# Column-mounted electronic rope balancer

## Who needs it and why
- Plants that load machines and pack heavy parts, and maintain their own equipment.
- One operator guides the load by hand. A powered rope carries the weight, and a folding jib on a floor column takes it round obstacles.

## Performance
- Payload 150 kg at 3 m reach, with 2.5 m of stroke.
- Full-load lifting speed of at least 350 mm/s.
- Hook at least 1.7 m up at the top; at the bottom it reaches the floor and 0.5 m into a pit.
- Hook comes within 0.8 m of the column's axis.
- Lift control needs no more than 20 N. The jib swings by hand with under 50 N at full reach, and stays where it is left.
- Up to 60 lifts an hour of about 1 m, two shifts, indoors, 5 to 40 °C.

## Space and connections
- Overall height up to 3.5 m; base up to 650 mm across; mass up to 450 kg.
- Nothing behind the column swings wider than 650 mm from its axis.
- At least 2.2 m free under the jib, apart from the handle and its lines.
- Floor fixing: six M16 bonded anchors on a 486 mm circle.
- Supply: 230 V single phase, 1,200 W; air at 6 bar. Air and 24 V are needed at the handle for a gripper.

## Safety and upkeep
- Emergency stop at the handle; overload stops the lift.
- Passes a static test at 125% load.
- The rope and the line to the handle can be changed on site with hand tools, with the jib and its drive left in place.

## Business
- 150 a year.
- Upper-middle price: reliability and cheap repairs matter more than the lowest purchase cost.

**Design reasoning**

## What hangs on the rope

The payload and about 6 kg of handle and hook pull 156 × 9.81 = 1,530 N.

- **Full reach:** 1,530 N × 3.0 m = 4.6 kN m on the column, about 5.7 with the jib's own weight.
- **Folded sideways:** the load hangs up to 1.57 m beside the inner arm and twists it with 2.4 kN m, about 2.7 with the outer arm.
- **Test:** 125% load gives about 1,900 N.
- **Snagged hook:** the drive's limit of 160 N m on a 60 mm radius gives 2,670 N.

## Where the weight goes and how the jib folds

| Choice | Taken | Alternative, and why it loses |
|---|---|---|
| Winch | Behind the shoulder | At the tip, motor and worm set alone add 7 kg × (3 m)² = 63 kg m² to every swing |
| Elbow | Two pivots 210 mm apart, ±80° each | One pivot with two 1.5 m arms and ±80° only brings the hook to 2.3 m. An outer arm under the inner one folds further, but needs a column at least 215 mm taller and a rope that changes level |
| Elbow sheaves | Pairs on swivelling carriers | On fixed carriers, two sheave centres come within 87 mm at full fold, and the sheaves are 122 mm across |
| Gear | Worm, 40:1 | A planetary gear wastes less, but puts the gear and a 265 mm long motor in line with the drum, out to one side |

Lengths of 1,430, 210 and 1,360 mm make 3,000 mm. Fully folded, the hook is 698 mm from the column's axis.

## A column that must stay upright

The tube is Ø229 × 6.35 mm. At the main switch's opening its section modulus is about 164,000 mm³, so 5.7 kN m gives 35 MPa before the local rise at the edge. The payload puts 18 MPa on the foot's welds up to 960 times a day; their fatigue is still to be worked out. Stiffness matters more: the payload leans the top by 1.9 mrad, which lowers the hook 6 mm. Doubling the wall would add 84 kg and break the mass limit.

Lean also makes an unbraked jib drift, so four threaded bushes level the bearing flange. The crossed roller bearing has a static moment of 173 kN × 0.2275 m / 2 = 19.7 kN m.

Eight M12 screws at 40 kN hold the inner arm on the turntable. The 320 mm seat stays shut to 320 kN × 0.32 m / 6 = 17 kN m. Folded sideways, roll takes 2.7 of the 3.7 kN m that its flat 70 mm allow, and pitch most of the rest; how far the cheeks help must be calculated. The arm's floor is 18 mm thick there, and its top 12 mm.

## An elbow that holds its place

Each pivot has two 33206 taper bearings, back to back. Bosses make the link's outer eye 94 mm deep and set the load centres 73 mm apart. Without them the distance would be 47 mm, and a snagged hook would put 3.6 kN m / 0.047 m = 77 kN on each bearing, its whole static rating.

I estimate that the loaded rope turns a folded pivot with 14 N m. Two sprung phenolic pads hold 2 × 797 N × 0.35 × 0.038 m = 21 N m. Polyurethane buffers end the fold.

## What each axis needs and has

| Axis | Needs | Has |
|---|---|---|
| Shoulder, by hand | 5.7 kN m tilt | 19.7 kN m static |
| Inner pivot | 2.7 kN m / 0.112 m = 24 kN a bearing | 76.5 kN static |
| Outer pivot | 2.3 kN m / 0.073 m = 32 kN a bearing | 76.5 kN static |
| Lift | 1,530 N × 0.06 m = 92 N m | 100 N m rated, 160 limit |
| Lift, held | 92 N m | 5 N m brake × 40 = 200 N m |

The drum has a 120 mm pitch diameter, 24 times the 5 mm rope. At 400° a second it lifts at 419 mm/s.

I expect the worm to be 69% efficient at speed, 53% creeping and 40% from rest. The motor then gives 3.3, 4.3 and 5.7 N m. It is rated at 4.8, so only the start exceeds that, briefly. The gear loses about 290 W while lifting. Sixty lifts of 2.4 s an hour make that 12 W on average, or about twice that if every load is lowered again. At 10 W/m²K, the winch's 0.1 m² of housings shed 24 W at 24 K over the room.

## Feeling the hand and the load

The grip slides ±2.5 mm between two springs of 3.25 N/mm, each preloaded by 2.5 mm: 8 N to start and 16 N at the end. Shell, grip and hook hang under a 300 kg load cell, so it also senses a snagged shell. A washer on the spindle catches the load if the cell breaks.

## Materials and processes at 150 a year

| Pieces | Material | Process and what it asks |
|---|---|---|
| Column | S235 plates, S355 tube | Cut, welded, coated; gussets are snipped to clear the tube's weld |
| Arms, cheeks | 6063-T6 | Extruded: constant section; picked shims take up the arms' tolerance |
| Forks, link, winch housings, handle shell | 6061-T6 | Milled; too few for casting tools; inside corners need cutter radii |
| Pins, axles, drum shaft | 42CrMo4 | Turned, seats ground |
| Drum | C45 | Turned, with a round rope groove |
| Sheaves, rope keeper, fairlead | Acetal | Turned |
| Hood, chassis, winch cover | S235 sheet | Laser-cut and bent |
| Small lids | 5052-H32 | Laser-cut |

Motor, drive, worm set, bearings, seals, rotary unions, sensors, load cell, rope and hook are bought.

## Bringing power to a turning handle

Mains and air climb inside the column and pass a rotary union under the turntable. One shielded cable, one hose and the upper limit switch's lead run through both arms, with a hanging loop under the elbow. A coiled line with plugs and push-in air fittings at both ends follows the hook, and a small union lets the handle turn.

The stop button's two contacts act through a safety relay, which removes the drive's torque and the brake's supply.

## Building and mending it

1. Anchor the column; fit the levelling flange, union, bearing and turntable.
2. Screw fork and neck to the inner arm, press in the fork's pins, lay the strip on top, and bolt the arm down through holes in its top.
3. Hang the finished winch on its bracket.
4. Pin the link and outer arm, preload the bearings, then set the brakes.
5. Fit sheaves and cables. Reeve the rope from the tip, clamp it through a window in the drum housing, and pin the handle to it.

A new rope is clamped through the same window. The elbow bearings have grease ports.

## Check against the brief

| Target | Verdict |
|---|---|
| 150 kg at 3 m, 2.5 m stroke | Reach and stroke met: 3,000 mm, and 6.63 turns of 377 mm. 150 kg not shown yet: it asks 92 N m of an estimated 100 |
| 350 mm/s | Met: 419 |
| Hook 1.7 m up; floor and 0.5 m pit | Met: 1.89 m up; 0.61 m below the floor |
| Within 0.8 m of the axis | Met: 0.70 m |
| Control 20 N | To be tested: 16 N at the springs, about 19 N upwards with the grip's own weight, before friction in its bushes; weaker springs if it goes over |
| Swing under 50 N, stay put | To be tested; brake and rope ask up to (21 + 14) N m / 1.36 m = 26 N. The shoulder has no brake, and needs one if it drifts |
| 60 lifts an hour | Gear's heat met by calculation; wear, and the drive's box at 40 °C, to be tested |
| Height 3.5 m | Met: 3.162 m |
| Base 650 mm, anchor circle | Met: 560 mm; six holes on 486 mm. A snag pulls an anchor with 4 × 9.1 kN m / (6 × 0.486 m) = 12.5 kN; the buyer's floor is to be checked for it |
| Mass 450 kg | 380 to 405 kg estimated; to be weighed |
| Tail 650 mm | Met: 555 mm |
| 2.2 m free | Met: 2.47 m under the cable loop, some 50 mm less when folded |
| 230 V, 1,200 W | To be measured: 641 W / 0.69 / 0.85 plus controls is about 1,150 W; the speed can drop if it's more |
| Air and 24 V at the handle | Met: outlet and socket on its back |
| Emergency and overload stops, 125% test | To be tested; the load cell is set to stop at 110%, and 125% asks 114 N m of the brake's 200 |
| Rope and line changed on site | Line met, by its plugs; reeving a rope past the closed hood is to be tested, and may call for a lid that opens |
| Price | Not costed; to be done before release |

Weak spots that stay open:

- The coiled line stretches to 8.6 times its closed length at the floor and 10.9 at full stroke. It is a wear part, and its maker must confirm that stretch, or the coil must be wider.
- The brakes keep only 7 N m over the folded rope's pull, so levelling matters. Their friction of 0.35 is assumed; near 0.23 they would need stronger springs.
- Long creeping at full load uses 90% of the motor's rated torque. If the gear's maker can't promise 48% efficiency there, the motor must grow.
- At the drive's limit the tip sheave's bearing sees 2,670 N × 1.41 = 3.8 kN, and those of a fully folded elbow 2 × 2,670 N × sin 40° = 3.4 kN. Both are above the static rating of about 3.1 kN, and only the overload stop guards them. The drive's limit must come down to 130 N m, or the sheaves need 6301 bearings.

design.py (build123d, millimetres) builds the pieces and their assembly, and ends with product, the parts list, where each made piece names the folder of its shop programs. Its other words: bodies: what moves as one, the first standing still; joins: how the copies of a body hold; joints: a tree, each at 0 in the pose drawn; stops: copies that meet at the end of a range; couples: gears, screws, belts and cables; followers: pushed along until they touch; springs: their two ends; cables: drawn only; order: each copy with the way it comes from, and how far; show: about six seconds of the product at work; stands: false if it is held, hung or bolted down; mounted: what a wall, door or bench holds; carries: the load of its use; yearly: how many are made in a year; spec: the ratings, loads, sizes and flows of such a product; drives: what moves each axis; tools: tool points with their payload; unit: two parts of one bought reducer or screw. Part 1 of 5:

FILE: design.py
"""Column-mounted electronic rope balancer with a folding jib: 150 kg at 3 m, 2.5 m of stroke."""

import functools
import math

from build123d import *


# ---- Axes and pose
INNER, LINK, OUTER = 1430, 210, 1360  # column to pivot, pivot to pivot, pivot to rope
COLUMN_TURN, LINK_TURN, OUTER_TURN = -2, -13, -13  # each against the inner arm or the link before it
STROKE, HEADROOM = 2500, 50  # the hook hangs HEADROOM under its top; the end over the floor is taught on site
PAYLOAD = 150
ROPE_D, ROPE_Z = 5, 2987
LEAD, TIGHT = 0.5, 0.02  # lead-in chamfer of seats and shaft ends; a hole that takes a press fit is so much under size

# ---- Metric screws: pitch, clearance hole, counterbore, head of ISO 4762, key, nut across flats
PITCH = {3: 0.5, 4: 0.7, 5: 0.8, 6: 1, 8: 1.25, 10: 1.5, 12: 1.75, 16: 2, 20: 2.5}
CLEAR = {3: 3.4, 4: 4.5, 5: 5.5, 6: 6.6, 8: 9, 10: 11, 12: 13.5, 16: 18, 20: 22}
SPOT = {3: 6.5, 4: 8, 5: 10, 6: 11, 8: 15, 10: 18, 12: 20}
HEAD = {3: 5.5, 4: 7, 5: 8.5, 6: 10, 8: 13, 10: 16, 12: 18, 16: 24, 20: 30}
KEY = {3: 2.5, 4: 3, 5: 4, 6: 5, 8: 6, 10: 8, 12: 10, 16: 14, 20: 17}
FLATS = {4: 7, 5: 8, 12: 18, 16: 24}
SUNK = 2.24  # head of ISO 10642, in diameters
DRILL_TIP = 0.3  # height of a 118 degree point, in diameters

# ---- Column
FLOOR_D, FLOOR_T, ANCHOR_PCD, ANCHORS, ANCHOR_L = 560, 25.4, 486, 6, 56  # of the M16 x 190 bonded anchors only what stands over the floor is drawn
FOOT_D, FOOT_T, FOOT_PCD, FOOT_SCREWS = 430, 19.05, 332, 6
FOOT_Z = FLOOR_T + FOOT_T
COLUMN_D, COLUMN_H = 229, 2595
COLUMN_WALL, COLUMN_BORE = 6.35, 150  # wall of the tube and hole in its flanges
GUSSETS, GUSSET_T, GUSSET_W, GUSSET_H, GUSSET_TOE, GUSSET_TIP = 3, 15.88, 88, 214, 20, 12
HEAD_D, HEAD_T, LEVEL_PCD, LEVELS, LEVEL_GAP = 456, 31.75, 360, 4, 14
LEVEL_D, LEVEL_COLLAR, LEVEL_FLATS = 52, 4, 46
LEVEL_THREAD, LEVEL_SHANK, LEVEL_RELIEF = 30, 34, 2.65  # M30 x 1.5; a locknut takes up its play
LEVEL_BORE, LEVEL_BORE_L = 21, 12  # clears the plain shank of the M20 bolt
FLANGE_T, FLANGE_Z = 25.4, COLUMN_H + HEAD_T + LEVEL_GAP
SLEW_RECESS, SLEW_RELIEF_D, SLEW_RELIEF = 3, 240, 5  # seat of the outer ring, room under the inner one
SLEW_Z = FLANGE_Z + FLANGE_T - SLEW_RECESS
UNION_D, UNION_L, UNION_FLANGE, UNION_PCD, UNION_ROTOR_PCD, UNION_BORE = 80, 110, 112, 98, 56, 24  # rotary union
UNION_GAP, UNION_PIN = 2, 6  # the rotor stands free of the turntable, whose pin drives it by a wider hole
BOX_W, BOX_H, BOX_D, BOX_Z, BOX_FRONT, BOX_WALL = 116, 206, 28, 1325, 128, 3
BOX_SCREWS = (-94, 82)  # above the cover's middle
MAIN_SWITCH_Z, SWITCH_OPENING = 1282, 86
COLUMN_EARTH_Z, EARTH_SPOT = 1360, 12  # the column's earth stud, under the switch's cover
MAINS_Z, AIR_Z, INLET_H = 400, 330, 28  # inlets at the back of the column

# ---- Shoulder and arms
ARM_TOP = 2950
INNER_W, INNER_H, INNER_R, INNER_REAR = 140, 215, 35, -185
OUTER_W, OUTER_H, OUTER_R, OUTER_END = 110, 150, 20, 1232
INNER_WALLS, OUTER_WALLS = (6, 12, 18, 27), (4, 10, 10, 14)  # side, top, floor, inside radius; the inner arm's floor takes the jib's moment to the turntable
INNER_FLOOR = INNER_WALLS[2]
INNER_Z, OUTER_Z = ARM_TOP - INNER_H, ARM_TOP - OUTER_H
TABLE_L, TABLE_W, TABLE_R, TABLE_T = 320, 250, 25, 30
TABLE_BOSS, TABLE_PILOT, TABLE_BORE = 212, 4, 36
TABLE_DOWELS = [(-55, 0), (55, 0)]
ROOT_X, ROOT_Y, ROOT_THREAD = (-96, -64, 64, 96), 22, 22  # eight M12 at 40 kN hold the arm's floor on the turntable: the seat stays shut to 17 kN m, where the jib asks 5.7
ROOT_ACCESS, ROOT_LID, ROOT_LID_SCREW = 25, (226, 74), 30  # holes in the arm's top for these screws, and the lid over them, between the cheeks
WASHER_12 = (13, 24, 2.5)  # ISO 7089, under each M12 head that bears on an extrusion
CHEEK_L, CHEEK_X, CHEEK_H, CHEEK_OUT, CHEEK_WAIST, CHEEK_RIM, CHEEK_SWEEP, CHEEK_LIP = 345, -12, 235, 142, 115, 12, 46, 52
CHEEK_EDGE, CHEEK_FLUTE = 8, 5
CHEEK_HEEL = 104  # the cheek stands only outside this, so that its lip bears on the arm
TIE_X, TIE_Y = (-130, -90, 90, 130), 90  # at 20 kN each: the cheeks back the arm's walls, and settle on it whatever its tolerance
CHEEK_END_HOLES = [(86, 20), (86, 213)]
STRIP_W, STRIP_T, STRIP_ROW, STRIP_GAP = 76, 7.94, 25, 60
FIRST_SCREW, INNER_PITCH, OUTER_PITCH = 122, 102, 84  # from the elbow pivots
INNER_SCREWS = [INNER - FIRST_SCREW - k * INNER_PITCH for k in range(12)]
OUTER_SCREWS = [FIRST_SCREW + k * OUTER_PITCH for k in range(14)]
INNER_STRIP_X, GUIDE_SCREWS = 165, (INNER_SCREWS[-1], OUTER_SCREWS[-3])
GUIDE_W, GUIDE_H, GUIDE_T, GUIDE_FOOT, GUIDE_FOOT_T, GUIDE_SLOT = 110, 48, 10, 16, 8, (56, 18)
GUIDE_SLOT_Z = ROPE_Z + 3 - ARM_TOP - STRIP_T  # the taut rope falls 9 from the drum to the elbow, and passes both slots 3.5 clear
SPIGOT_W, CHANNEL_W = 73, 22  # ends that reach into the arms, and the cable way in them
SPIGOT_GAP = 2.3  # each end lies on its arm's floor, so much under its top wall
SHIM_T, SHIM_L, SHIM_SEAT, SHIM_SUNK = 3.42, 24, 24.3, 1.2  # shims lie in seats on the end's top; they are picked from 1.5 to 5 to pass the extrusion as measured (EN 755-9) with under 0.1 of play
HATCH_X, HATCH_D, HATCH_LID, HATCH_PCD, HATCH_T = 240, 110, 140, 125, 1.52  # in the inner arm's far wall, for the plugs of mains and air
ARM_EARTH_X = 330
NECK_W, NECK_LOW, NECK_SPIGOT, NECK_BORE, NECK_BORE_Z = 80, 55, 70, 40, 125  # heights over the arm's underside
NECK_SCREW_X = (-165, -135)
BRACKET_SCREWS = [(y, z) for y in (-26, 26) for z in (80, 185)]

# ---- Elbow
SEAM, NOTCH, NOTCH_R, PRONG_END, PRONG_CORNER = 93, 52, 12, 62, 27
FOLD = 80  # of each pivot, from straight to the buffers
# Pairs are for the inner fork and the outer one
FORK_SIZES = ((INNER_W, INNER_H, INNER_R), (OUTER_W, OUTER_H, OUTER_R))
PRONGS, LINK_GAPS, CLAMP_SIZES = (37, 26), (4, 2), (12, 10)
SPIGOT_TAIL, CHANNEL_H, CHANNEL_END = 18, 56, 57
CLAMP_X, CLAMP_SEAT, SLIT = 41, 18, 3
SHEAR_PIN_X, SHEAR_PIN_D, SHEAR_PIN_L = -173, 12, 40  # two through the inner arm's top and two through its floor take the folded jib's 2.7 kN m of torsion, 7 kN each
CROSS_PIN_X, CROSS_PIN_L, CROSS_PIN_HOLE = -118, 60, 10  # a safety dowel in each side of the inner fork, free in the arm's wall
BUFFER_D, BUFFER_H = 25, 20
BUFFER_REACH, BUFFER_ROWS = (45, 30), ((0,), (-16, 16))  # along the folded link, and over the fork's middle
PAD_D, PAD_BORE, PAD_L, PAD_R, PAD_ANGLES = 14.4, 14.5, 12, 38, (-135, 135)  # two brake pads under the link at each pivot: 21 N m, where the rope turns it with 14 at most
PAD_STACK, PAD_THREAD, PAD_SCREW_L = 3.5, 16, 10  # four disc springs, 4.4 free: their M16 x 1.5 screw is run home and backed off a fifth of a turn
LINK_W, LINK_RAMP, LINK_RAMP_R = 90, (75, 138), 25
LINK_BORE, LINK_SINK, DISC_T = 54, 1.5, 1.2
DISC_D, DISC_ROOM, DISC_RIM = 61.7, 55.4, 4.3  # each sealing disc is a shallow cup over its bearing's cage, and keeps the grease off the brakes
DISC_CORD, DISC_GROOVE_D, DISC_GROOVE = 2, 58.6, (-3, -0.35)  # the O-ring in its rim is squeezed 16% in the link's bore
LINK_INSET = PRONGS[0] + LINK_GAPS[0]
LINK_TOP, LINK_DEEP, LINK_SHALLOW = ARM_TOP - LINK_INSET, INNER_H - 2 * LINK_INSET, OUTER_H - 2 * LINK_INSET
LINK_BOSS = LINK_INSET - PRONGS[1] - LINK_GAPS[1]  # over and under the outer eye, to spread its bearings
LINK_HOLE_X, LINK_HOLES = 42, (12, 62, 116)  # under the link's top
CUP_TIGHT = 0.06  # keeps the bearings' cups fast in the loaded eyes
PIN_D, PIN_NECK, PIN_COLLAR, PIN_COLLAR_H, PIN_SHOULDER, PIN_TAIL = 30, 40, 52, 6, 36, 13
PIN_BEARS = [prong + gap + LINK_SINK - DISC_T for prong, gap in zip(PRONGS, LINK_GAPS)]  # from the arm's face to the sealing disc
SLEEVE_OUT = 2  # under the fork
CAP_L, CAP_W, CAP_T, CAP_X, CONDUIT_X, CONDUIT_D, LOOP_Z, LOOP_SIDES = 132, 90, 20, -29, -66, 27, 2482, 2665
CONDUIT_THREAD, CONDUIT_GLAND_L = 32, 18  # M32 x 1.5
CAP_SCREWS = [(x, y) for x in (-84, -52) for y in (-27, 27)]
SHEAVE_D, SHEAVE_T, SHEAVE_PITCH_D, SHEAVE_Y, GROOVE_D = 122, 18, 114, 62.5, 6
SPACER_L = 6  # under each sheave bearing
AXLE_D, AXLE_SEAT, AXLE_TIGHT, AXLE_HEAD, AXLE_HEAD_H, AXLE_TOP = 12, 17, 0.04, 23, 2, 12  # an elbow sheave's axle is pressed through its carrier from below, up to its head
CARRIER_L, CARRIER_W, CARRIER_HUB, CARRIER_T = 160, 44, 76, 16
CARRIER_Z = ROPE_Z - 5 - SPACER_L - CARRIER_T
PRESSER_T, PRESSER_BORE, PRESSER_PCD, PRESSER_SCREWS, PRESSER_NIP = 3.04, 47, 66, 8, 0.1  # clamps the halves of the bearing's outer ring, which stands out by the nip
CARRIER_BEARING_Z = CARRIER_Z - PRESSER_NIP

# ---- Tip
TIP_X, TIP_Z = OUTER - SHEAVE_PITCH_D / 2, ROPE_Z - SHEAVE_PITCH_D / 2  # the tip sheave: the hood passes closer than the rope is thick, and keeps it in
TIP_SPIGOT, TIP_SLOT, TIP_END, TIP_SCREW_X, TIP_SCREW_Y = 122, 14, 1330, (1250, 1310), 24
RING_D, RING_RIM, RING_T, RING_X, SPOKE_W, SPOKE_ANGLES = 370, 18, 6.35, 1238, 16, (70, 110, -70, -110)
HOOD_H, HOOD_T, HOOD_BEND = 195, 1.52, 2
HOOD_FOOT = [(1092, 105), (1325, 105), (1388, 42)]  # half outlines, from the back to the nose
HOOD_TOP = [(1122, 59), (1308, 59), (1361, 6)]  # the nose ends in a flat between its two bends
# The rope leaves through a flared sleeve inside the coil. 10 over the stroke's top a stop on the rope lifts it against its spring: 6 further the upper limit
# switch loses the sleeve's steel target, and after FAIRLEAD_TRAVEL the sleeve's step meets its guide, with the coil still 10 short of solid
FAIRLEAD_D, FAIRLEAD_BORE, FAIRLEAD_MOUTH, FAIRLEAD_FLARE, FAIRLEAD_THREAD = 20, 8, 22, 24, 16
FAIRLEAD_HEAD, FAIRLEAD_HEAD_H, FAIRLEAD_STEP, FAIRLEAD_TRAVEL = 34, 10, 26, 32
LEADER_D, LEADER_TOP, LEADER_THREAD, LEADER_COLLAR, LEADER_COLLAR_H, LEADER_FLATS = 25, 24, 30, 38, 4, 32  # the sleeve's guide
FLAG_D, FLAG_H, FLAG_GAP = 27, 10, 2  # the target, and its gap to the switch
RETURN_D, RETURN_WIRE, RETURN_L, RETURN_FREE, RETURN_COILS = 31, 2, 52, 72, 5  # the sleeve's spring
BRIDGE_T, BRIDGE_H = 10, 62  # across the tip block's slot, for the switch
COIL_SOCKET, COIL_COUPLER = (1270, 58), (1295, 80)  # in the ring, for the coiled line's plug and its air tube
COIL_R, COIL_WIRE, COIL_TURNS = 32, 15, 17
COIL_END = 80  # where the coil's top clip stands, from the outer arm
CLIP_REACH, CLIP_RISE, CLIP_SPACERS = 23, 9.5, (5, 15)

# ---- Winch, about the drum's axis
WINCH_X, WINCH_Z = -418, 3056
RATIO, WORM_X, WORM_Y = 40, -63, -57  # worm set of module 2.5, in synthetic oil
WORM_D, WORM_SHANK, WORM_JOURNAL, QUILL_D, WHEEL_D, WHEEL_T = 31, 20, 17, 30, 107, 20  # the shank passes the wheel's teeth, and the thread is screwed into them
DECK_TOP, DECK_T, DECK_FRONT, DECK_REAR, DECK_SIDE, DECK_TAB, DECK_TAB_Y, BOX_R = -71, 25, 92, -76, 106, -128, -8, 15
DECK_LOW = DECK_TOP - DECK_T
CASE_NEAR, CASE_FAR, CASE_R, TOWER_W, TOWER_TOP, TOWER_R = -85, -30, 90, 52, 94, 15
CAVITY_D, CAVITY_END, CASE_PILOT = 110, -40, 3
CASE_SPIGOT, CASE_SPIGOT_L = 50, 6  # centres the worm in the deck's bore, which is bored in one with the motor's recess
BREATHER_Z, BREATHER_H = 36, 11  # M10 x 1 in the tower's back, 20 over the oil
SLINGER_BORE, SLINGER_D, SLINGER_T, SLINGER_Z, LEAK_OFF = 29, 44, 2, -84, (8, 6)  # what passes the worm's seal is thrown off above the motor, and leaves by a groove (width, depth) to the deck's rear edge
CASE_SCREWS = [(x, y) for x in (-18, 72) for y in (-74, -41)]
CASE_DOWEL = (50, -41)
WORM_CAP_T, WORM_CAP_PCD = 12, 50
WORM_BEARINGS = (-55, 46)  # undersides of the 6806 and of the pair of 7203 B
COVER_D, COVER_FACE_D, COVER_RIM, COVER_H, COVER_PCD = 136, 104, 14, 28, 122
LID_D, LID_T, LID_PCD = 92, 3, 82
ENCODER_ROOM, ENCODER_FLOOR, ENCODER_PCD, READER_T = 72, 19.5, 60, 2.5
HUMP_R, HUMP_END, BLOCK_TOP = 76, 85, 4
HOUSING_BORE, HOUSING_BORE_END = 136, 50
HOUSING_SCREWS = [(-62, 0), (-62, 88), (62, 52), (62, 88)]
HOUSING_POCKET, HOUSING_POCKETS, HOUSING_POCKET_DEEP = (48, 18), [(74, -15), (74, -40)], 8  # in its front, with a rib between them
CLAMP_WINDOW, CLAMP_WINDOW_Z, CLAMP_LID, CLAMP_LID_SCREW = (56, 28), 44, (86, 36), 36  # in its far end: the rope is changed and its clamps are tightened through it
DRUM_PITCH_D, DRUM_D, DRUM_L, DRUM_Y, DRUM_LEAD, DRUM_GROOVE_R = 120, 119, 72, -26, 6, 2.65  # round groove of 0.53 rope diameters, 2 deep (DIN 15061)
DRUM_HUB, DRUM_RECESS, DRUM_NOTCH = 60, 102, (150, 44)
# Each of two clamps stands on its heel and on the rope, with air between, so that half of its screw's 8 kN stays on the rope as that beds in: 1.6 kN of hold
CLAMP_ROPE_R, CLAMP_SCREW_R, CLAMP_HEEL_R, CLAMP_HEEL, CLAMP_TOE = 43, 35, 27, 4, 5
CLAMP_L, CLAMP_T, CLAMP_AIR, CLAMP_PITCH = 18, 9, 2, 19
KEEPER_BORE, ROPE_WINDOW = 126.5, (-24.5, 42)
SHAFT_D, JOURNAL_D, COLLAR_D, STUB_D, STUB_END = 30, 25, 35, 20, -105  # the stub runs in the cover's seal
NEAR_BEARING, WHEEL_END, FAR_BEARING = -94, -42, 52
SHAFT_KEYS = (-60, 0)  # DIN 6885 A 8 x 7 x 32
LIMIT_L = 25  # the upper limit switch
# The lower limit switch's roller rides on the dead turns, which hold its contact shut. Just past the stroke's end they leave it, and it drops and opens with 2.8 turns still on.
# The rope that is wound back comes at it from the side, and lifts it by its bevel
LOWER_Y, LOWER_L, LOWER_NOSE, LOWER_ROLLER, LOWER_BEVEL, LOWER_TRAVEL = 18, 28, 65, 7, 2, 2.5
MOTOR_W, MOTOR_L, MOTOR_SPIGOT, MOTOR_PCD, MOTOR_SHAFT, MOTOR_SHAFT_L = 80, 230, 70, 90, 19, 35  # 80 mm servo flange
BRACKET_T, WING, TONGUE_W, TONGUE_TOP, WING_R = 16, 100, 40, 10, 45
BRACKET_SLOT, BRACKET_EYE = (52, 13), 68  # the tongue widens round the rope's slot
WINCH_SCREWS = [(-85, DECK_TOP - DECK_T / 2), (0, DECK_TOP - DECK_T / 2), (85, DECK_TOP - DECK_T / 2), (0, -10)]
BOX_LOW, BOX_REAR, COVER_FRONT, COVER_T = -424, -38, DECK_FRONT - 0.5, 1.52
PANEL_X, PANEL_T, PANEL_BEND, PANEL_LIP, PANEL_SHELF = -10, 4.76, 6.2, 28, 32  # chassis, thick enough for M4 threads
PANEL_FACE = PANEL_X + PANEL_T
PANEL_SCREWS = [(-28, y) for y in (35, 60, 85)]
COVER_SCREWS = [(9, -130), (9, -390)]
COVER_EARTH = (-28, -385)  # in its far side
UNITS = {"drive": (56, -200, 76, 150, 80), "relay": (80, -355, 23, 80, 80), "breaker": (3, -355, 18, 80, 66),
         "filter": (-52, -381, 56, 36, 32), "resistor": (5, -215, 36, 140, 20)}  # y, z, width, height, depth
LUG = 6  # from a unit's end to its screw
SUPPLY_AT, SUPPLY_HOLES = (-53, -166), (62, 74)
CONTROL_AT, CONTROL_SIZE, BOARD_EDGE, BOARD_T, CONTROL_POST = (-52, -295), (84, 90), 4, 1.6, 10
PANEL_GROMMET = (42, -360, 25)
CONTROL_PLUGS = {"supply": (0, 38), "bus": (24, 30), "drive": (24, 10), "relay": (24, -10), "upper": (12, -37), "lower": (-2, -37), "encoder": (-32, 8)}  # on the board

# ---- Handle, about the middle of its shell
HANDLE_Z = 2237
SHELL_W, SHELL_H, SHELL_D, SHELL_CORNER, SHELL_R, SHELL_EDGE = 152, 190, 92, (66, 86), 26, 6
PLATE_INSET, PLATE_T, PLATE_SCREWS = 7, 1.9, (104, 138)
ROOM_INSET, ROOM_H = 11, 156
STOP_Z, GUARD_D, GUARD_H, GUARD_FLOOR = 41, 60, 20, 1.5
WINDOW, WINDOW_Z = (62, 42), -13
KEYS = [(-48, -13), (48, -13), (-24, -56), (0, -56), (24, -56)]
HANDLE_BOARD, HANDLE_BOARD_Z, HANDLE_POST = (100, 66), -9, 18
HANDLE_PLUGS = {"bus": (-40, -14), "cell": (-40, 12), "stop": (32, -26), "grip": (40, 14), "gripper": (40, -4), "keys": (0, 28), "display": (0, 4), "hand": (-26, 28)}  # on the board
DIMPLE_D, DIMPLE_X, DIMPLE_Z = 18, 45, 86.5
BACK_PORTS = [(-42, -45), (42, -45)]  # air and signals for a gripper
CUP_Z, CUP_H, CUP_LOW_D, CUP_TOP_D = 97, 64, 68, 82
CUP_BORE, CUP_FLOOR, CUP_PCD = 46, 10, 58
SWIVEL_CAP_D, SWIVEL_CAP_T, SOCKET_D, SOCKET_H, LINE_HOLE_R = 72, 9, 26, 34, 18
ROPE_PIN_D, ROPE_PIN_L, ROPE_PIN_Z, ROPE_PIN_SEAT = 8, 32, 19.5, 12  # ISO 2341 B, with washer and split pin
ROPE_PIN_HOLE = ROPE_PIN_L - 4.5
COIL_BRACKET_T, COIL_BRACKET_L = 3.04, 136
SPINDLE_D = 20
# Shell and grip stand on the load rod, so the cell weighs all that hangs under the swivel. The spindle slides in a bush in the shell's roof, and a washer under it catches the load if the cell breaks
ROOF_TOP, CATCH_GAP, CATCH_WASHER = 94, 0.5, (17, 30, 3)
CELL_TOP, CELL = 40, (51, 19, 76)  # S-shaped load cell
GRIP_D, GRIP_TOP, GRIP_L, GRIP_TRAVEL, GRIP_STOP_D, GRIP_STOP_T = 36, -89, 127, 2.5, 42, 15
GRIP_ROOM, TUBE_D, TUBE_NECK, TUBE_BORE, GRIP_SENSOR_X, SENSOR_SUNK = 52, 20, 17.5, 13, 19, 0.5
TARGET_D, TARGET_BORE, TARGET_T = 50, 30, 3  # the steel ring that the grip's sensor reads
SPRING_D, SPRING_WIRE, SPRING_L, SPRING_FREE, SPRING_COILS = 25, 2, 29, 31.5, 4
SNAP_GROOVE, SNAP_OUTSIDE, SNAP_T = 19.2, 22.7, 1.2  # flat snap rings, low enough to pass into the grip
SEAT_D, SEAT_T = 26, 1  # each spring holds a washer on a snap ring with 8 N, and the grip rests between the washers
BUSH_D, BUSH_L, BUSH_IN = 23, 15, 5.5  # the grip's two lined bushes
HAND_SENSOR_X, HAND_SENSOR_Z, HAND_SENSOR_L = -33, -92, 40  # looks down along the grip, and frees the lift only with a hand on it
GRIP_STOP_Z = GRIP_TOP - GRIP_L - GRIP_TRAVEL
ROD_D, ROD_TOP, ROD_L = 12, -24, 230
CLEVIS_TOP, CLEVIS_L, CLEVIS_SLOT, CLEVIS_SLOT_TOP, CLEVIS_NOSE, CLEVIS_TAPER, HOOK_PIN_Z = -236, 60, 13, -264, 24, 12, -282
HOOK_LOW = -397
PIN_LOCK_Y = 11.5

# ---- Bought units
# Slewing bearing
SLEW_D = 160  # bore
SLEW_OD = 295  # outer diameter
SLEW_B = 35  # width
SLEW_PITCH = 227.5  # rollers' circle
SLEW_ROLLER = 14.0  # roller diameter, about
SLEW_N = 12  # holes in each ring
SLEW_PCI = 184  # inner ring's holes' circle
SLEW_TH = 10  # inner ring's thread, right through
SLEW_PCO = 270  # outer ring's holes' circle
SLEW_HOLE = 11  # outer ring's screw hole
SLEW_HEAD = 17.5  # counterbore diameter
SLEW_SINK = 10.8  # counterbore depth
# Sheave carriers' crossed roller bearing
PIVOT_D = 30  # bore
PIVOT_OD = 55  # outer diameter
PIVOT_B = 10  # width
PIVOT_PITCH = 42.1  # rollers' circle
PIVOT_ROLLER = 3.8  # roller diameter, about
PIVOT_SEAM = 55  # diameter at which the split shows
# Taper roller bearing 33206
TAPER_BORE = 30  # bore
TAPER_OD = 62  # outside diameter
TAPER_T = 25  # width in all, back to back
TAPER_B = 25  # width of the inner ring
TAPER_CW = 19.5  # width of the outer ring
TAPER_RI = 1  # inner ring: corner radius at the back, smallest
TAPER_RO = 1.0  # outer ring: corner radius at the back, smallest
TAPER_ROLLER = 7.5  # roller diameter, middle
TAPER_N = 17  # rollers
TAPER_ANGLE = 12.8  # outer raceway from the axis
TAPER_LEAN = 11.05  # roller axis from the shaft's axis
TAPER_APEX = -109  # height where the cones meet
TAPER_S = 123  # from there to the roller's middle
# Thrust ball bearing 51104
THRUST_BORE = 20  # bore of the shaft washer
THRUST_OD = 35  # outside diameter of the housing washer
THRUST_H = 10  # height
THRUST_HB = 21  # bore of the housing washer, clear of the shaft
THRUST_R = 0.3  # smallest corner radius of the washers
THRUST_BALL = 5.556  # ball diameter
THRUST_N = 13  # balls
# Main switch
SWITCH_A = 64  # front plate, square
SWITCH_PLATE = 6  # front plate thickness
SWITCH_E = 48  # fixing holes apart, both ways
SWITCH_SCREW = 4  # fixing screw
SWITCH_CENTRE = 12  # panel hole for the shaft
SWITCH_PANEL = BOX_WALL  # panel thickness that it is drawn for
SWITCH_B = 58  # switch body, square
SWITCH_BASE = 22  # depth of the indexing part behind the panel
SWITCH_STAGE = 12.8  # depth of one contact stage
SWITCH_STAGES = 2  # stages, two contacts each
SWITCH_GRIP = 44  # knob's grip length
SWITCH_KNOB_D = 52  # knob's disc
SWITCH_KNOB_H = 26  # knob height above the plate
SWITCH_ANGLES = [0, 60]  # knob angles of the positions, clockwise from the top
# Emergency stop button
STOP_D = 16  # threaded body in the hole
STOP_COLLAR = 20  # collar diameter
STOP_COLLAR_H = 5  # collar height
STOP_HEAD = 30  # mushroom head diameter
STOP_HEAD_H = 14  # head height
STOP_RISE = 27  # head's top above the panel, without a key
STOP_TRAVEL = 4  # travel to the latch
STOP_KEY_D = 0  # lock barrel in the head, 0 for twist release
STOP_PANEL = 2  # panel thickness that it is drawn for
STOP_MAX_PANEL = 3.5  # thickest panel
STOP_NUT = 20  # fixing ring diameter
STOP_NUT_H = 4  # fixing ring height
STOP_DEEP = 28  # depth behind the panel's front, without solder tabs
STOP_BLOCK_W = 8.8  # width of one contact block
STOP_BLOCK_L = 17.8  # length of the contact blocks
STOP_BLOCKS = 2  # contact blocks side by side
STOP_SCREW = 0  # head of a terminal screw, turned from behind (0: solder tabs)
STOP_TERM_W = 2.8  # solder tab's width (0: screw terminals)
STOP_TERM_T = 0.5  # solder tab's thickness
STOP_TERM_L = 6  # solder tab's length
# 24 V supply
PSU_L = 99  # length
PSU_W = 82  # width
PSU_H = 30  # height
PSU_HOLES = [[-37.0, -31.0], [-37.0, 31.0], [37.0, -31.0], [37.0, 31.0]]  # threaded holes in the base, x and y
PSU_THREAD = 3  # their thread
PSU_SCREW_IN = 4  # how deep a screw may enter the base
PSU_ENDS = 5  # screw terminals
PSU_PITCH = 9.5  # terminals, centre to centre
PSU_STEP = 17  # length of the terminals' end
PSU_VENTS = [8, 8]  # ventilation holes along and across
PSU_VENT_X = -8.5  # middle of the ventilation holes
# Air inlet
AIR_TUBE = 8  # tube outside diameter
AIR_D = 16  # thread diameter, major
AIR_PITCH = 1.5  # thread pitch
AIR_LT = 18  # thread length
AIR_HEX = 19  # width across flats
AIR_HEX_H = 5.5  # height of the hexagon
AIR_BODY = 13.8  # body diameter
AIR_H = 18.5  # height of the body over the seat
AIR_COLLAR = 2.5  # height of the release collar over the body
AIR_ORIFICE = 6.0  # narrowest bore
AIR_SOCKET = 16  # depth of the inner socket
AIR_SPOT = 26  # its face on the column


# ---- Features that many pieces share
LOW, HIGH = (Align.CENTER, Align.CENTER, Align.MIN), (Align.CENTER, Align.CENTER, Align.MAX)
UP, DOWN, FORE, AFT, NEAR, FAR = (0, 0, 1), (0, 0, -1), (1, 0, 0), (-1, 0, 0), (0, -1, 0), (0, 1, 0)


def facing(way, points):
    """Places on a face that looks that way: holes run into it, and screws stand on it."""
    return [Plane(origin=p, z_dir=way).location for p in points]


def circle_of(pcd, count, z=0, start=0):
    return [(pcd / 2 * math.cos(a), pcd / 2 * math.sin(a), z) for a in (math.radians(start + 360 * k / count) for k in range(count))]


def grid_of(a, b):
    return [(u * a / 2, v * b / 2) for u in (-1, 1) for v in (-1, 1)]


def rows_of(xs, z):
    return [(x, y, z) for x in xs for y in (-STRIP_ROW, STRIP_ROW)]


def half_section(points):
    with BuildSketch(Plane.XZ) as section:
        Polygon(*points, align=None)
    return section.sketch


def stepped(outside, inside=(), grooves=(), lead=LEAD):
    """Half section of a turned piece from steps (diameter, from, to), with a lead-in on each outer corner; grooves are (diameter, diameter, from, to)."""
    with BuildSketch(Plane.XZ) as section:
        for steps, mode in ((outside, Mode.ADD), (inside, Mode.SUBTRACT)):
            for d, a, b in steps:
                with Locations((d / 4, (a + b) / 2)):
                    Rectangle(d / 2, abs(b - a), mode=mode)
        face = section.face()
        corners = [v for v in face.vertices() if v.X > 0 and min(e.length for e in face.edges() if e.distance_to(v) < 1e-6) > 2 * lead + 0.2
                   and sum(face.is_inside((v.X + u, v.Y + w, 0)) for u, w in grid_of(0.2, 0.2)) == 1]
        if lead and corners:
            chamfer(corners, lead)
        for d0, d1, a, b in grooves:
            with Locations(((d0 + d1) / 4, (a + b) / 2)):
                Rectangle(abs(d1 - d0) / 2, abs(b - a), mode=Mode.SUBTRACT)
    return section.sketch


@functools.cache
def hole_shape(points):
    with BuildPart() as hole:
        revolve(half_section([(0, points[0][1]), *points, *([(0, points[-1][1])] if points[-1][0] else [])]), Axis.Z)
    return hole.part


def sink(places, *points):
    with Locations(*places):
        add(hole_shape(points), mode=Mode.SUBTRACT)


def drilled(places, d, depth, above=0):
    sink(places, (d / 2, above), (d / 2, -depth))


def seat(places, d, depth):
    """A bore that fits, with its lead-in."""
    sink(places, (d / 2 + LEAD, 0), (d / 2, -LEAD), (d / 2, -depth))


def tapped(places, size, depth):
    """A blind thread; the drill goes three pitches further."""
    core, floor = size - PITCH[size], depth + 3 * PITCH[size]
    sink(places, (size / 2, 0), (size / 2, -depth), (core / 2, -depth), (core / 2, -floor), (0, -floor - DRILL_TIP * core))


def counterbored(places, size, depth, above):
    """The places are where the heads bear."""
    sink(places, (SPOT[size] / 2, above), (SPOT[size] / 2, 0), (CLEAR[size] / 2, 0), (CLEAR[size] / 2, -depth))


def countersunk(places, size, depth):
    rim = SUNK * size / 2
    sink(places, (rim, 0), (CLEAR[size] / 2, CLEAR[size] / 2 - rim), (CLEAR[size] / 2, -depth))


def at_points(sketch, points):
    """The corners of a sketch that lie at these points."""
    return [v for v in sketch.vertices() if any(math.hypot(v.X - x, v.Y - y) < 0.01 for x, y in points)]


# ---- Column
def make_floor_plate():
    with BuildPart() as plate:
        Cylinder(FLOOR_D / 2, FLOOR_T, align=LOW)
        Hole(COLUMN_BORE / 2)
        with PolarLocations(ANCHOR_PCD / 2, ANCHORS):
            Hole(CLEAR[16] / 2)  # M16 anchors
        with PolarLocations(FOOT_PCD / 2, FOOT_SCREWS):
            Hole(16 / 2)
    return plate.part


def make_foot_flange():
    with BuildPart() as flange:
        Cylinder(FOOT_D / 2, FOOT_T, align=LOW)
        Hole(COLUMN_BORE / 2)
        with PolarLocations(FOOT_PCD / 2, FOOT_SCREWS):
            Hole(CLEAR[16] / 2)
    return flange.part


def make_gusset():
    snipe = 10  # clears the tube's weld
    with BuildPart() as gusset:
        with BuildSketch():
            Polygon((snipe, 0), (GUSSET_W, 0), (GUSSET_W, GUSSET_TOE), (GUSSET_TIP, GUSSET_H), (0, GUSSET_H), (0, snipe), align=None)
        extrude(amount=GUSSET_T)
    return gusset.part


def make_column_tube():
    radius = COLUMN_D / 2
    with BuildPart() as tube:
        with BuildSketch():
            Circle(radius)
            Circle(radius - COLUMN_WALL, mode=Mode.SUBTRACT)
        extrude(amount=COLUMN_H - FOOT_Z)
        drilled(facing(NEAR, [(0, -radius, MAIN_SWITCH_Z - FOOT_Z)]), SWITCH_OPENING, 3 * COLUMN_WALL)
        drilled(facing(NEAR, [(0, -radius, BOX_Z + z - FOOT_Z) for z in BOX_SCREWS]), 5, 2 * COLUMN_WALL)
        sink(facing(NEAR, [(0, 0.5 - radius, COLUMN_EARTH_Z - FOOT_Z)]), (EARTH_SPOT / 2, 2), (EARTH_SPOT / 2, 0), (2, 0), (2, -2 * COLUMN_WALL))
        for z, thread, spot in ((MAINS_Z, 20, 30), (AIR_Z, AIR_D, AIR_SPOT)):  # M20 x 1.5 and M16 x 1.5, spot-faced
            sink(facing(FAR, [(0, radius - 1, z - FOOT_Z)]), (spot / 2, 2), (spot / 2, 0), (thread / 2, 0), (thread / 2, -2 * COLUMN_WALL))
    return tube.part


def make_head_flange():
    with BuildPart() as flange:
        Cylinder(HEAD_D / 2, HEAD_T, align=LOW)
        Hole(COLUMN_BORE / 2)
        with PolarLocations(LEVEL_PCD / 2, LEVELS):
            Hole(LEVEL_THREAD / 2)
    return flange.part


def make_levelling_bush():
    with BuildPart() as bush:
        revolve(stepped([(LEVEL_D, -LEVEL_COLLAR, 0), (LEVEL_THREAD, -LEVEL_COLLAR - LEVEL_SHANK, -LEVEL_COLLAR)], [(20, -50, 0), (LEVEL_BORE, -LEVEL_BORE_L, 0)],
                        [(LEVEL_THREAD - 2.4, LEVEL_THREAD, -LEVEL_COLLAR - LEVEL_RELIEF, -LEVEL_COLLAR)]), Axis.Z)
        Box(LEVEL_FLATS, 2 * LEVEL_D, 100, mode=Mode.INTERSECT)
    return bush.part


def make_bearing_flange():
    with BuildPart() as flange:
        Cylinder(HEAD_D / 2, FLANGE_T, align=LOW)
        top = facing(UP, [(0, 0, FLANGE_T)])
        seat(top, SLEW_OD, SLEW_RECESS)
        drilled(top, SLEW_RELIEF_D, SLEW_RELIEF)
        Hole(UNION_D / 2 + 2)
        with PolarLocations(LEVEL_PCD / 2, LEVELS):
            Hole(CLEAR[20] / 2)
        with PolarLocations(SLEW_PCO / 2, SLEW_N):
            Hole(10 / 2)
        tapped(facing(UP, circle_of(UNION_PCD, 4, FLANGE_T - SLEW_RELIEF, 45)), 5, 10)
    return flange.part


def make_switch_cover():
    """Its front lies on z = 0, and the column's axis runs along y behind it."""
    with BuildPart() as cover:
        with BuildSketch():
            RectangleRounded(BOX_W, BOX_H, 5)
        extrude(amount=-BOX_D)
        with BuildSketch(Plane.XY.offset(-BOX_WALL)):
            RectangleRounded(BOX_W - 2 * BOX_WALL, BOX_H - 2 * BOX_WALL, 3)
            with Locations(*[(0, z) for z in BOX_SCREWS]):
                Circle(8, mode=Mode.SUBTRACT)  # posts that stand on the tube
        extrude(amount=-BOX_D, mode=Mode.SUBTRACT)
        with Locations((0, 0, -BOX_FRONT)):
            Cylinder(COLUMN_D / 2, 2 * BOX_H, rotation=(90, 0, 0), mode=Mode.SUBTRACT)
        countersunk(facing(UP, [(0, z, 0) for z in BOX_SCREWS]), 5, 20)
        with Locations((0, MAIN_SWITCH_Z - BOX_Z)):
            Hole(SWITCH_CENTRE / 2)
            with GridLocations(SWITCH_E, SWITCH_E, 2, 2):
                Hole(CLEAR[4] / 2)
    return cover.part


# ---- Shoulder
TABLE_H = INNER_Z - SLEW_Z - SLEW_B
TIES = [(CHEEK_X + x, side * TIE_Y) for side in (-1, 1) for x in TIE_X]
ROOTS = [(x, side * ROOT_Y) for side in (-1, 1) for x in ROOT_X]
ROOT_LID_SCREWS = [(side * ROOT_LID_SCREW, 0) for side in (-1, 1)]


def make_turntable():
    with BuildPart() as table:
        with BuildSketch():
            RectangleRounded(TABLE_L, TABLE_W, TABLE_R)
        extrude(amount=-TABLE_T)
        Cylinder(TABLE_BOSS / 2, TABLE_H, align=HIGH)
        Cylinder(SLEW_D / 2 - 0.02, TABLE_H + TABLE_PILOT, align=HIGH)
        chamfer(table.edges().group_by(Axis.Z)[0], LEAD)
        Hole(TABLE_BORE / 2)
        counterbored(facing(UP, circle_of(SLEW_PCI, SLEW_N, -11)), 10, TABLE_H, 11)
        seat(facing(DOWN, [(0, UNION_ROTOR_PCD / 2, -TABLE_H - TABLE_PILOT)]), UNION_PIN - TIGHT, 10)
        seat(facing(UP, TABLE_DOWELS), 12 - TIGHT, 14)
        tapped(facing(UP, ROOTS), 12, ROOT_THREAD)
        with Locations(*TIES):
            Hole(12 / 2)
    return table.part


def cheek_section():
    waist, out, half = CHEEK_WAIST, CHEEK_OUT, CHEEK_H / 2
    with BuildSketch() as section:
        with BuildLine():
            Polyline((out, CHEEK_H - CHEEK_RIM), (out, CHEEK_H), (CHEEK_LIP, CHEEK_H), (CHEEK_LIP, 1), (CHEEK_HEEL - 1, 1), (CHEEK_HEEL, 0), (out, 0), (out, CHEEK_RIM))
            lower = TangentArc((waist, CHEEK_RIM + CHEEK_SWEEP), (out, CHEEK_RIM), tangent=(0, -1))
            TangentArc((waist, CHEEK_H - CHEEK_RIM - CHEEK_SWEEP), (out, CHEEK_H - CHEEK_RIM), tangent=(0, 1))
            Line((waist, CHEEK_RIM + CHEEK_SWEEP), (waist, CHEEK_H - CHEEK_RIM - CHEEK_SWEEP))
        make_face()
        fillet(at_points(section, [(CHEEK_LIP, CHEEK_H), (out, 0)]), 3)
        fillet(at_points(section, [(out, CHEEK_H)]), CHEEK_EDGE)
        with Locations(lower @ 0.8):
            Circle(CHEEK_FLUTE / 2, mode=Mode.SUBTRACT)
        with Locations((waist, half)):
            Rectangle(10, 5, mode=Mode.SUBTRACT)
        with Locations((0, INNER_H / 2)):
            RectangleRounded(INNER_W, INNER_H, INNER_R, mode=Mode.SUBTRACT)
    return section.sketch


def make_cheek():
    with BuildPart() as cheek:
        extrude(Plane.YZ * cheek_section(), CHEEK_L / 2, both=True)
        drilled(facing(UP, [(x, TIE_Y, CHEEK_H) for x in TIE_X]), CLEAR[12], CHEEK_H)
        for way in (FORE, AFT):
            tapped(facing(way, [(way[0] * CHEEK_L / 2, y, z) for y, z in CHEEK_END_HOLES]), 10, 18)
    return cheek.part


def arm_section(width, height, radius, walls):
    side, top, floor, inside = walls
    with BuildSketch() as section:
        RectangleRounded(width, height, radius, align=(Align.CENTER, Align.MIN))
        with Locations((0, floor)):
            RectangleRounded(width - 2 * side, height - top - floor, inside, align=(Align.CENTER, Align.MIN), mode=Mode.SUBTRACT)
    return section.sketch


INNER_SPIGOT_SCREWS = [*NECK_SCREW_X, *INNER_SCREWS[:2]]
OUTER_SPIGOT_SCREWS = [*OUTER_SCREWS[:2], *OUTER_SCREWS[-2:]]
ARM_CABLE_HOLE = 40
HATCH_AT = Pos(HATCH_X, INNER_W / 2, INNER_H / 2) * Rot(-90, 0, 0)
HATCH_SCREWS = circle_of(HATCH_PCD, 2)  # on the arm's middle line, clear of the opening's diagonals, where the folded jib's torsion gathers


def shear_pins(x, low, high):
    """Arm and fork are reamed together once they are screwed up; each piece's program reams its own share"""
    return facing(UP, rows_of([x], high)) + facing(DOWN, rows_of([x], low))


def make_inner_arm():
    wall = INNER_WALLS[1]
    with BuildPart() as arm:
        extrude(Plane.YZ.offset(INNER_REAR) * arm_section(INNER_W, INNER_H, INNER_R, INNER_WALLS), INNER - SEAM - INNER_REAR)
        drilled(facing(UP, rows_of(INNER_SCREWS[2:], INNER_H)), 8, wall + 1)
        drilled(facing(UP, rows_of(INNER_SCREWS[:2], INNER_H)), CLEAR[8], wall + 1)
        countersunk(facing(UP, rows_of(NECK_SCREW_X, INNER_H)), 8, wall + 1)
        countersunk(facing(DOWN, rows_of(INNER_SPIGOT_SCREWS, 0)), 8, INNER_FLOOR + 1)
        drilled(facing(DOWN, [(0, 0, 0)]), ARM_CABLE_HOLE, INNER_FLOOR + 1)
        drilled(facing(DOWN, TABLE_DOWELS), 12.1, INNER_FLOOR + 1)
        drilled(facing(DOWN, ROOTS), CLEAR[12], INNER_FLOOR + 1)
        drilled(facing(UP, [(x, y, INNER_H) for x, y in ROOTS]), ROOT_ACCESS, wall + 1)
        drilled(facing(UP, [(x, y, INNER_H) for x, y in ROOT_LID_SCREWS]), 4, wall + 1)
        seat(shear_pins(INNER + SHEAR_PIN_X, 0, INNER_H), SHEAR_PIN_D - TIGHT, INNER_FLOOR + 1)
        drilled(facing(NEAR, [(INNER + CROSS_PIN_X, -INNER_W / 2, INNER_H / 2)]), CROSS_PIN_HOLE, INNER_W)
        drilled([HATCH_AT], HATCH_D, wall)
        drilled([HATCH_AT * Pos(*point) for point in HATCH_SCREWS], 4, wall)
        drilled(facing(FAR, [(ARM_EARTH_X, INNER_W / 2, INNER_H / 2)]), CLEAR[4], wall)
    return arm.part


def make_root_lid():
    with BuildPart() as lid:
        with BuildSketch():
            RectangleRounded(*ROOT_LID, 5)
            with Locations(*ROOT_LID_SCREWS):
                Circle(CLEAR[4] / 2, mode=Mode.SUBTRACT)
        extrude(amount=HATCH_T)
    return lid.part


def make_hatch():
    with BuildPart() as hatch:
        Cylinder(HATCH_LID / 2, HATCH_T, align=LOW)
        with Locations(*HATCH_SCREWS):
            Hole(CLEAR[4] / 2)
    return hatch.part


def make_outer_arm():
    wall = OUTER_WALLS[1]
    with BuildPart() as arm:
        extrude(Plane.YZ.offset(SEAM) * arm_section(OUTER_W, OUTER_H, OUTER_R, OUTER_WALLS), OUTER_END - SEAM)
        drilled(facing(UP, rows_of(OUTER_SCREWS[2:-2], OUTER_H)), 8, wall + 1)
        drilled(facing(UP, rows_of(OUTER_SPIGOT_SCREWS, OUTER_H)), CLEAR[8], wall + 1)
        countersunk(facing(DOWN, rows_of(OUTER_SPIGOT_SCREWS, 0)), 8, wall + 1)
    return arm.part


def strip(start, end, screws):
    with BuildPart() as part:
        with BuildSketch():
            with Locations(((start + end) / 2, 0)):
                RectangleRounded(end - start, STRIP_W, 3)
        extrude(amount=STRIP_T)
        countersunk(facing(UP, rows_of([x for x in screws if x not in GUIDE_SCREWS], STRIP_T)), 8, STRIP_T)
        drilled(facing(UP, rows_of([x for x in screws if x in GUIDE_SCREWS], STRIP_T)), CLEAR[8], STRIP_T)
    return part.part


def make_inner_strip():
    return strip(INNER_STRIP_X, INNER - STRIP_GAP, INNER_SCREWS)


def make_outer_strip():
    return strip(STRIP_GAP, OUTER_END, OUTER_SCREWS)

def make_rope_guide():
    with BuildPart() as guide:
        with BuildSketch(Plane.YZ.offset(GUIDE_FOOT / 2)) as wall:
            Rectangle(GUIDE_W, GUIDE_H, align=(Align.CENTER, Align.MIN))
            fillet(wall.vertices().group_by(Axis.Y)[-1], 10)
            with Locations((0, GUIDE_SLOT_Z)):
                SlotOverall(*GUIDE_SLOT, mode=Mode.SUBTRACT)
        extrude(amount=GUIDE_T)
        Box(GUIDE_FOOT, STRIP_W, GUIDE_FOOT_T, align=LOW)
        drilled(facing(UP, rows_of([0], GUIDE_FOOT_T)), CLEAR[8], GUIDE_FOOT_T)
    return guide.part


NECK_L = INNER_REAR - (WINCH_X + DECK_FRONT + BRACKET_T)


def spigot_top(height, walls):
    return height - walls[1] - SPIGOT_GAP


def spigot(length, height, walls):
    """Side view of an end that reaches from x = 0 into an arm, with its lead-in."""
    floor = walls[2]
    with BuildSketch() as side:
        with Locations((length / 2, floor)):
            Rectangle(abs(length), spigot_top(height, walls) - floor, align=(Align.CENTER, Align.MIN))
        chamfer(side.vertices().group_by(Axis.X)[-1 if length > 0 else 0], 2)
    return side.sketch


def spigot_threads(xs, height, walls):
    """The shims' seats, and the threads in them and opposite."""
    level = spigot_top(height, walls) - SHIM_SUNK
    with Locations(*[(x, 0, level) for x in xs]):
        Box(SHIM_SEAT, SPIGOT_W, SHIM_SUNK, align=LOW, mode=Mode.SUBTRACT)
    tapped(facing(UP, rows_of(xs, level)), 8, 19)
    tapped(facing(DOWN, rows_of(xs, walls[2])), 8, 20)


def make_shim():
    with BuildPart() as shim:
        with BuildSketch():
            RectangleRounded(SHIM_L, SPIGOT_W, 3)
            with Locations(*rows_of([0], 0)):
                Circle(CLEAR[8] / 2, mode=Mode.SUBTRACT)
        extrude(amount=SHIM_T)
    return shim.part


def make_neck():
    """Carries the winch from the inner arm's rear end, which is x = 0."""
    with BuildPart() as neck:
        with Locations((-NECK_L / 2, 0, NECK_LOW)):
            Box(NECK_L, NECK_W, INNER_H - NECK_LOW, align=LOW)
        extrude(Plane.XZ * spigot(NECK_SPIGOT, INNER_H, INNER_WALLS), SPIGOT_W / 2, both=True)
        drilled(facing(AFT, [(-NECK_L, 0, NECK_BORE_Z)]), NECK_BORE, NECK_L + NECK_SPIGOT)
        tapped(facing(AFT, [(-NECK_L, y, z) for y, z in BRACKET_SCREWS]), 8, 20)
        spigot_threads([x - INNER_REAR for x in NECK_SCREW_X], INNER_H, INNER_WALLS)
    return neck.part


# ---- Winch
ARM_UNDER_DRUM = INNER_Z - WINCH_Z
ROPE_EXIT = -DRUM_PITCH_D / 2


def make_winch_bracket():
    """Its back lies on z = 0; x runs across the jib and y up from the drum's axis."""
    low, under, over = ARM_UNDER_DRUM + NECK_LOW, DECK_LOW - 3, DECK_TOP + 3
    half = [(NECK_W / 2, low), (NECK_W / 2, under), (WING, under), (WING, over), (BRACKET_EYE / 2, over), (BRACKET_EYE / 2, ROPE_EXIT + 12), (TONGUE_W / 2, ROPE_EXIT + 30),
            (TONGUE_W / 2, TONGUE_TOP)]
    with BuildPart() as bracket:
        with BuildSketch() as outline:
            Polygon(*half, *[(-x, y) for x, y in half[::-1]], align=None)
            for corner, radius in zip(half, (8, WING_R, 12, 12, 12, 8, 20, 18)):
                fillet(at_points(outline, [corner, (-corner[0], corner[1])]), radius)
            with Locations((0, ROPE_EXIT)):
                SlotOverall(*BRACKET_SLOT, mode=Mode.SUBTRACT)
            with Locations((0, ARM_UNDER_DRUM + NECK_BORE_Z)):
                Circle(NECK_BORE / 2, mode=Mode.SUBTRACT)
        extrude(amount=BRACKET_T)
        counterbored(facing(UP, [(y, z, BRACKET_T - 8.5) for y, z in WINCH_SCREWS]), 8, BRACKET_T, 8.5)
        counterbored(facing(DOWN, [(y, ARM_UNDER_DRUM + z, 8.5) for y, z in BRACKET_SCREWS]), 8, BRACKET_T, 8.5)
    return bracket.part


MOTOR_SCREWS = [(WORM_X + x, WORM_Y + y) for x, y, _ in circle_of(MOTOR_PCD, 4, start=45)]
ENCODER_LEAD, LEAD_TURN, LEAD_DIP = (27, -97), 20, 20  # the drum encoder's way through the deck and the bearing cover
LEAD_HOLE = Rot(0, 0, LEAD_TURN) * Pos(0, -ENCODER_ROOM / 2, ENCODER_FLOOR + 3.5) * Rot(90 + LEAD_DIP, 0, 0)


def make_deck():
    corners = [(DECK_FRONT, -DECK_SIDE), (DECK_FRONT, DECK_SIDE), (DECK_REAR, DECK_SIDE), (DECK_REAR, DECK_TAB_Y), (DECK_TAB, DECK_TAB_Y), (DECK_TAB, -DECK_SIDE)]
    with BuildPart() as deck:
        with BuildSketch(Plane.XY.offset(DECK_LOW)) as outline:
            Polygon(*corners, align=None)
            fillet(at_points(outline, corners[:2]), BOX_R)
            fillet(at_points(outline, corners[2:]), 10)
        extrude(amount=DECK_T)
        motor = facing(DOWN, [(WORM_X, WORM_Y, DECK_LOW)])
        seat(motor, MOTOR_SPIGOT, 3.5)
        seat(facing(UP, [(WORM_X, WORM_Y, DECK_TOP)]), CASE_SPIGOT, DECK_T)
        with Locations((WORM_X, WORM_Y, DECK_LOW)):
            Box(WORM_X - DECK_TAB, *LEAK_OFF, align=(Align.MAX, Align.CENTER, Align.MIN), mode=Mode.SUBTRACT)
        tapped(facing(DOWN, [(x, y, DECK_LOW) for x, y in MOTOR_SCREWS + PANEL_SCREWS]), 6, 15)
        counterbored(facing(DOWN, [(x, y, DECK_LOW + 10) for x, y in CASE_SCREWS + HOUSING_SCREWS]), 6, DECK_T, 10)
        seat(facing(UP, [(*CASE_DOWEL, DECK_TOP)]), 6 - TIGHT, 10)
        drilled(facing(UP, [(*ENCODER_LEAD, DECK_TOP)]), 11, DECK_T)
        tapped(facing(FORE, [(DECK_FRONT, y, z) for y, z in WINCH_SCREWS[:3]]), 8, 15)
    return deck.part


COVER_SCREW_AT = [(x, z) for x, z, _ in circle_of(COVER_PCD, 4, start=45)]
WORM_CAP_AT = [(WORM_X + x, WORM_Y + y) for x, y, _ in circle_of(WORM_CAP_PCD, 4, start=45)]
WORM_NUT_Z = WORM_BEARINGS[1] + 2 * 12
WORM_CAP_PILOT = TOWER_TOP - WORM_NUT_Z
BREATHER = Pos(WORM_X - TOWER_W / 2, WORM_Y, BREATHER_Z) * Rot(0, -90, 0)
FILLER_LEAN, FILLER_THREAD = 70, 12
OIL_PLUG = Pos(0, WORM_Y, 0) * Rot(0, FILLER_LEAN, 0) * Pos(0, 0, CASE_R - 2)


def make_gear_case():
    rear, front = WORM_X - TOWER_W / 2, WORM_X + TOWER_W / 2
    with BuildPart() as case:
        with BuildSketch(Plane.XZ.offset(-CASE_FAR)) as outline:
            with BuildLine():
                Polyline((0, CASE_R), (front, CASE_R), (front, TOWER_TOP), (rear, TOWER_TOP), (rear, DECK_TOP), (CASE_R, DECK_TOP), (CASE_R, 0))
                CenterArc((0, 0), CASE_R, 0, 90)
            make_face()
        extrude(amount=CASE_FAR - CASE_NEAR)
        fillet(case.edges().filter_by(Axis.Z).group_by(Axis.X)[0].sort_by(Axis.Y)[0], TOWER_R)
        with Locations((WORM_X, WORM_Y, DECK_TOP)):
            Cylinder(CASE_SPIGOT / 2 - 0.01, CASE_SPIGOT_L, align=HIGH)
        chamfer(case.edges().group_by(Axis.Z)[0], LEAD)
        with BuildSketch(Plane.XZ.offset(-CASE_FAR)):
            Circle(HOUSING_BORE / 2 - 0.1)  # pilot for the drum housing
        extrude(amount=-CASE_PILOT)
        chamfer(case.edges().group_by(Axis.Y)[-1], LEAD)
        seat(facing(NEAR, [(0, CASE_NEAR, 0)]), CAVITY_D, CAVITY_END - CASE_NEAR)
        inner = facing(FAR, [(0, CASE_FAR + CASE_PILOT, 0)])
        seat(inner, 52, 10)  # shaft seal 35 x 52 x 7
        drilled(inner, 40, 20)
        tower = facing(UP, [(WORM_X, WORM_Y, TOWER_TOP)])
        seat(tower, 40, TOWER_TOP - WORM_BEARINGS[1])  # two 7203 B, back to back
        drilled(tower, WORM_D + 3, TOWER_TOP - DECK_TOP)
        seat(facing(DOWN, [(WORM_X, WORM_Y, DECK_TOP - CASE_SPIGOT_L)]), 42, WORM_BEARINGS[0] + 9 - DECK_TOP + CASE_SPIGOT_L)  # 6806, free to slide, and shaft seal 30 x 42 x 7
        tapped(facing(NEAR, [(x, CASE_NEAR, z) for x, z in COVER_SCREW_AT]), 5, 10)
        tapped(facing(UP, [(x, y, TOWER_TOP) for x, y in WORM_CAP_AT]), 4, 11)
        tapped(facing(DOWN, [(x, y, DECK_TOP) for x, y in CASE_SCREWS]), 6, 12)
        seat(facing(DOWN, [(*CASE_DOWEL, DECK_TOP)]), 6.1, 11)
        sink([OIL_PLUG], (9, 3), (9, 0), (5, 0), (5, -FILLER_THREAD), (4.5, -FILLER_THREAD), (4.5, CAVITY_D / 2 - CASE_R))  # oil filler, M10 x 1 for a DIN 908 plug
        drilled([BREATHER], 10, TOWER_W / 2)
    return case.part


def make_worm_cap():
    with BuildPart() as cap:
        with BuildSketch():
            RectangleRounded(TOWER_W, CASE_FAR - CASE_NEAR - 1, TOWER_R)
        extrude(amount=WORM_CAP_T)
        Cylinder(39.9 / 2, WORM_CAP_PILOT, align=HIGH)  # holds the outer rings of the 7203 B
        chamfer(cap.edges().group_by(Axis.Z)[0], LEAD)
        drilled(facing(DOWN, [(0, 0, -WORM_CAP_PILOT)]), 33, 12)  # room for the worm's nut
        counterbored(facing(UP, circle_of(WORM_CAP_PCD, 4, WORM_CAP_T - 5, 45)), 4, WORM_CAP_T, 5)
    return cap.part


BEARING_OUT = CASE_NEAR - NEAR_BEARING  # the 6205's outer face, over the case's face


def make_bearing_cover():
    """The orange ring; z = 0 lies on the gear case."""
    inner = BEARING_OUT - 15
    with BuildPart() as cover:
        revolve(stepped([(COVER_D, 0, COVER_H), (CAVITY_D - 0.15, inner - 4, 0)], [(52, inner - 4, BEARING_OUT), (40, 0, COVER_H), (ENCODER_ROOM, ENCODER_FLOOR, COVER_H)],
                        [(52, 55, inner - 2.15, inner)]), Axis.Z)  # 6205, shaft seal 20 x 40 x 7, encoder
        revolve(half_section([(COVER_D / 2, COVER_RIM), (COVER_D / 2, COVER_H), (COVER_FACE_D / 2, COVER_H)]), Axis.Z, mode=Mode.SUBTRACT)
        counterbored(facing(UP, [(x, y, 12) for x, y in COVER_SCREW_AT]), 5, 12, COVER_H)
        tapped(facing(UP, circle_of(LID_PCD, 3, COVER_H, 90)), 3, 8)
        tapped(facing(UP, circle_of(ENCODER_PCD, 2, ENCODER_FLOOR)), 3, 7)
        drilled([LEAD_HOLE], 5, 2, COVER_D / 2)
    return cover.part


def make_encoder_cap():
    with BuildPart() as cap:
        revolve(stepped([(LID_D, 0, LID_T), (ENCODER_ROOM - 0.1, -2, 0)]), Axis.Z)
        countersunk(facing(UP, circle_of(LID_PCD, 3, LID_T, 90)), 3, LID_T)
    return cap.part


def make_drum_shaft():
    """Its z is the winch's y."""
    hub_end, clip = DRUM_Y + DRUM_HUB, NEAR_BEARING - 1.3
    with BuildPart() as shaft:
        revolve(stepped([(STUB_D, STUB_END, 0), (JOURNAL_D + 0.01, clip - 1.7, FAR_BEARING + 16), (SHAFT_D - 0.02, NEAR_BEARING + 15, FAR_BEARING), (COLLAR_D, WHEEL_END, DRUM_Y)],
                        grooves=[(23.9, JOURNAL_D + 1, clip, NEAR_BEARING), (28.6, SHAFT_D, hub_end, hub_end + 1.6)]), Axis.Z)
        with BuildSketch(Plane.YZ.offset(SHAFT_D / 2 - 4)):
            with Locations(*[(0, z) for z in SHAFT_KEYS]):
                SlotOverall(32, 8, rotation=90)
        extrude(amount=5, mode=Mode.SUBTRACT)
    return shaft.part


DRUM_CLAMP_SCREWS = [(-CLAMP_SCREW_R, side * CLAMP_PITCH / 2) for side in (-1, 1)]
DRUM_GROOVE_FLOOR = (DRUM_PITCH_D - ROPE_D) / 2
FIRST_TURN = DRUM_L - 1.5 * DRUM_LEAD


def drum_section():
    return stepped([(DRUM_D, 0, DRUM_L)], [(SHAFT_D, 0, DRUM_L), (DRUM_RECESS, DRUM_HUB, DRUM_L)])


def make_drum(grooved=True):
    rim = DRUM_D / 2
    with BuildPart() as turn:
        with BuildLine() as path:
            Helix(DRUM_LEAD, DRUM_LEAD, rim)
        with BuildSketch(Plane.XZ):
            with BuildLine():
                mouth = DRUM_GROOVE_FLOOR + DRUM_GROOVE_R
                groove = ThreePointArc((mouth, -DRUM_GROOVE_R), (DRUM_GROOVE_FLOOR, 0), (mouth, DRUM_GROOVE_R))
                Line(groove @ 1, groove @ 0)
            make_face()
        sweep(path=path.line, is_frenet=True)
    with BuildPart() as drum:
        revolve(drum_section(), Axis.Z)
        with Locations((SHAFT_D / 2, 0, 0)):
            Box(6.6, 8, DRUM_HUB, align=LOW, mode=Mode.SUBTRACT)  # keyway, DIN 6885
        tapped(facing(UP, [(x, y, DRUM_HUB) for x, y in DRUM_CLAMP_SCREWS]), 6, 14)
        for k in range(-1, DRUM_L // DRUM_LEAD + 1) if grooved else ():
            with Locations((0, 0, k * DRUM_LEAD)):
                add(turn.part, mode=Mode.SUBTRACT)
        with Locations(Rot(0, 0, DRUM_NOTCH[0]) * Pos(rim, 0, DRUM_HUB)):
            Box(30, DRUM_NOTCH[1], DRUM_L, align=LOW, mode=Mode.SUBTRACT)  # the rope's way from its clamps to the groove
    return drum.part
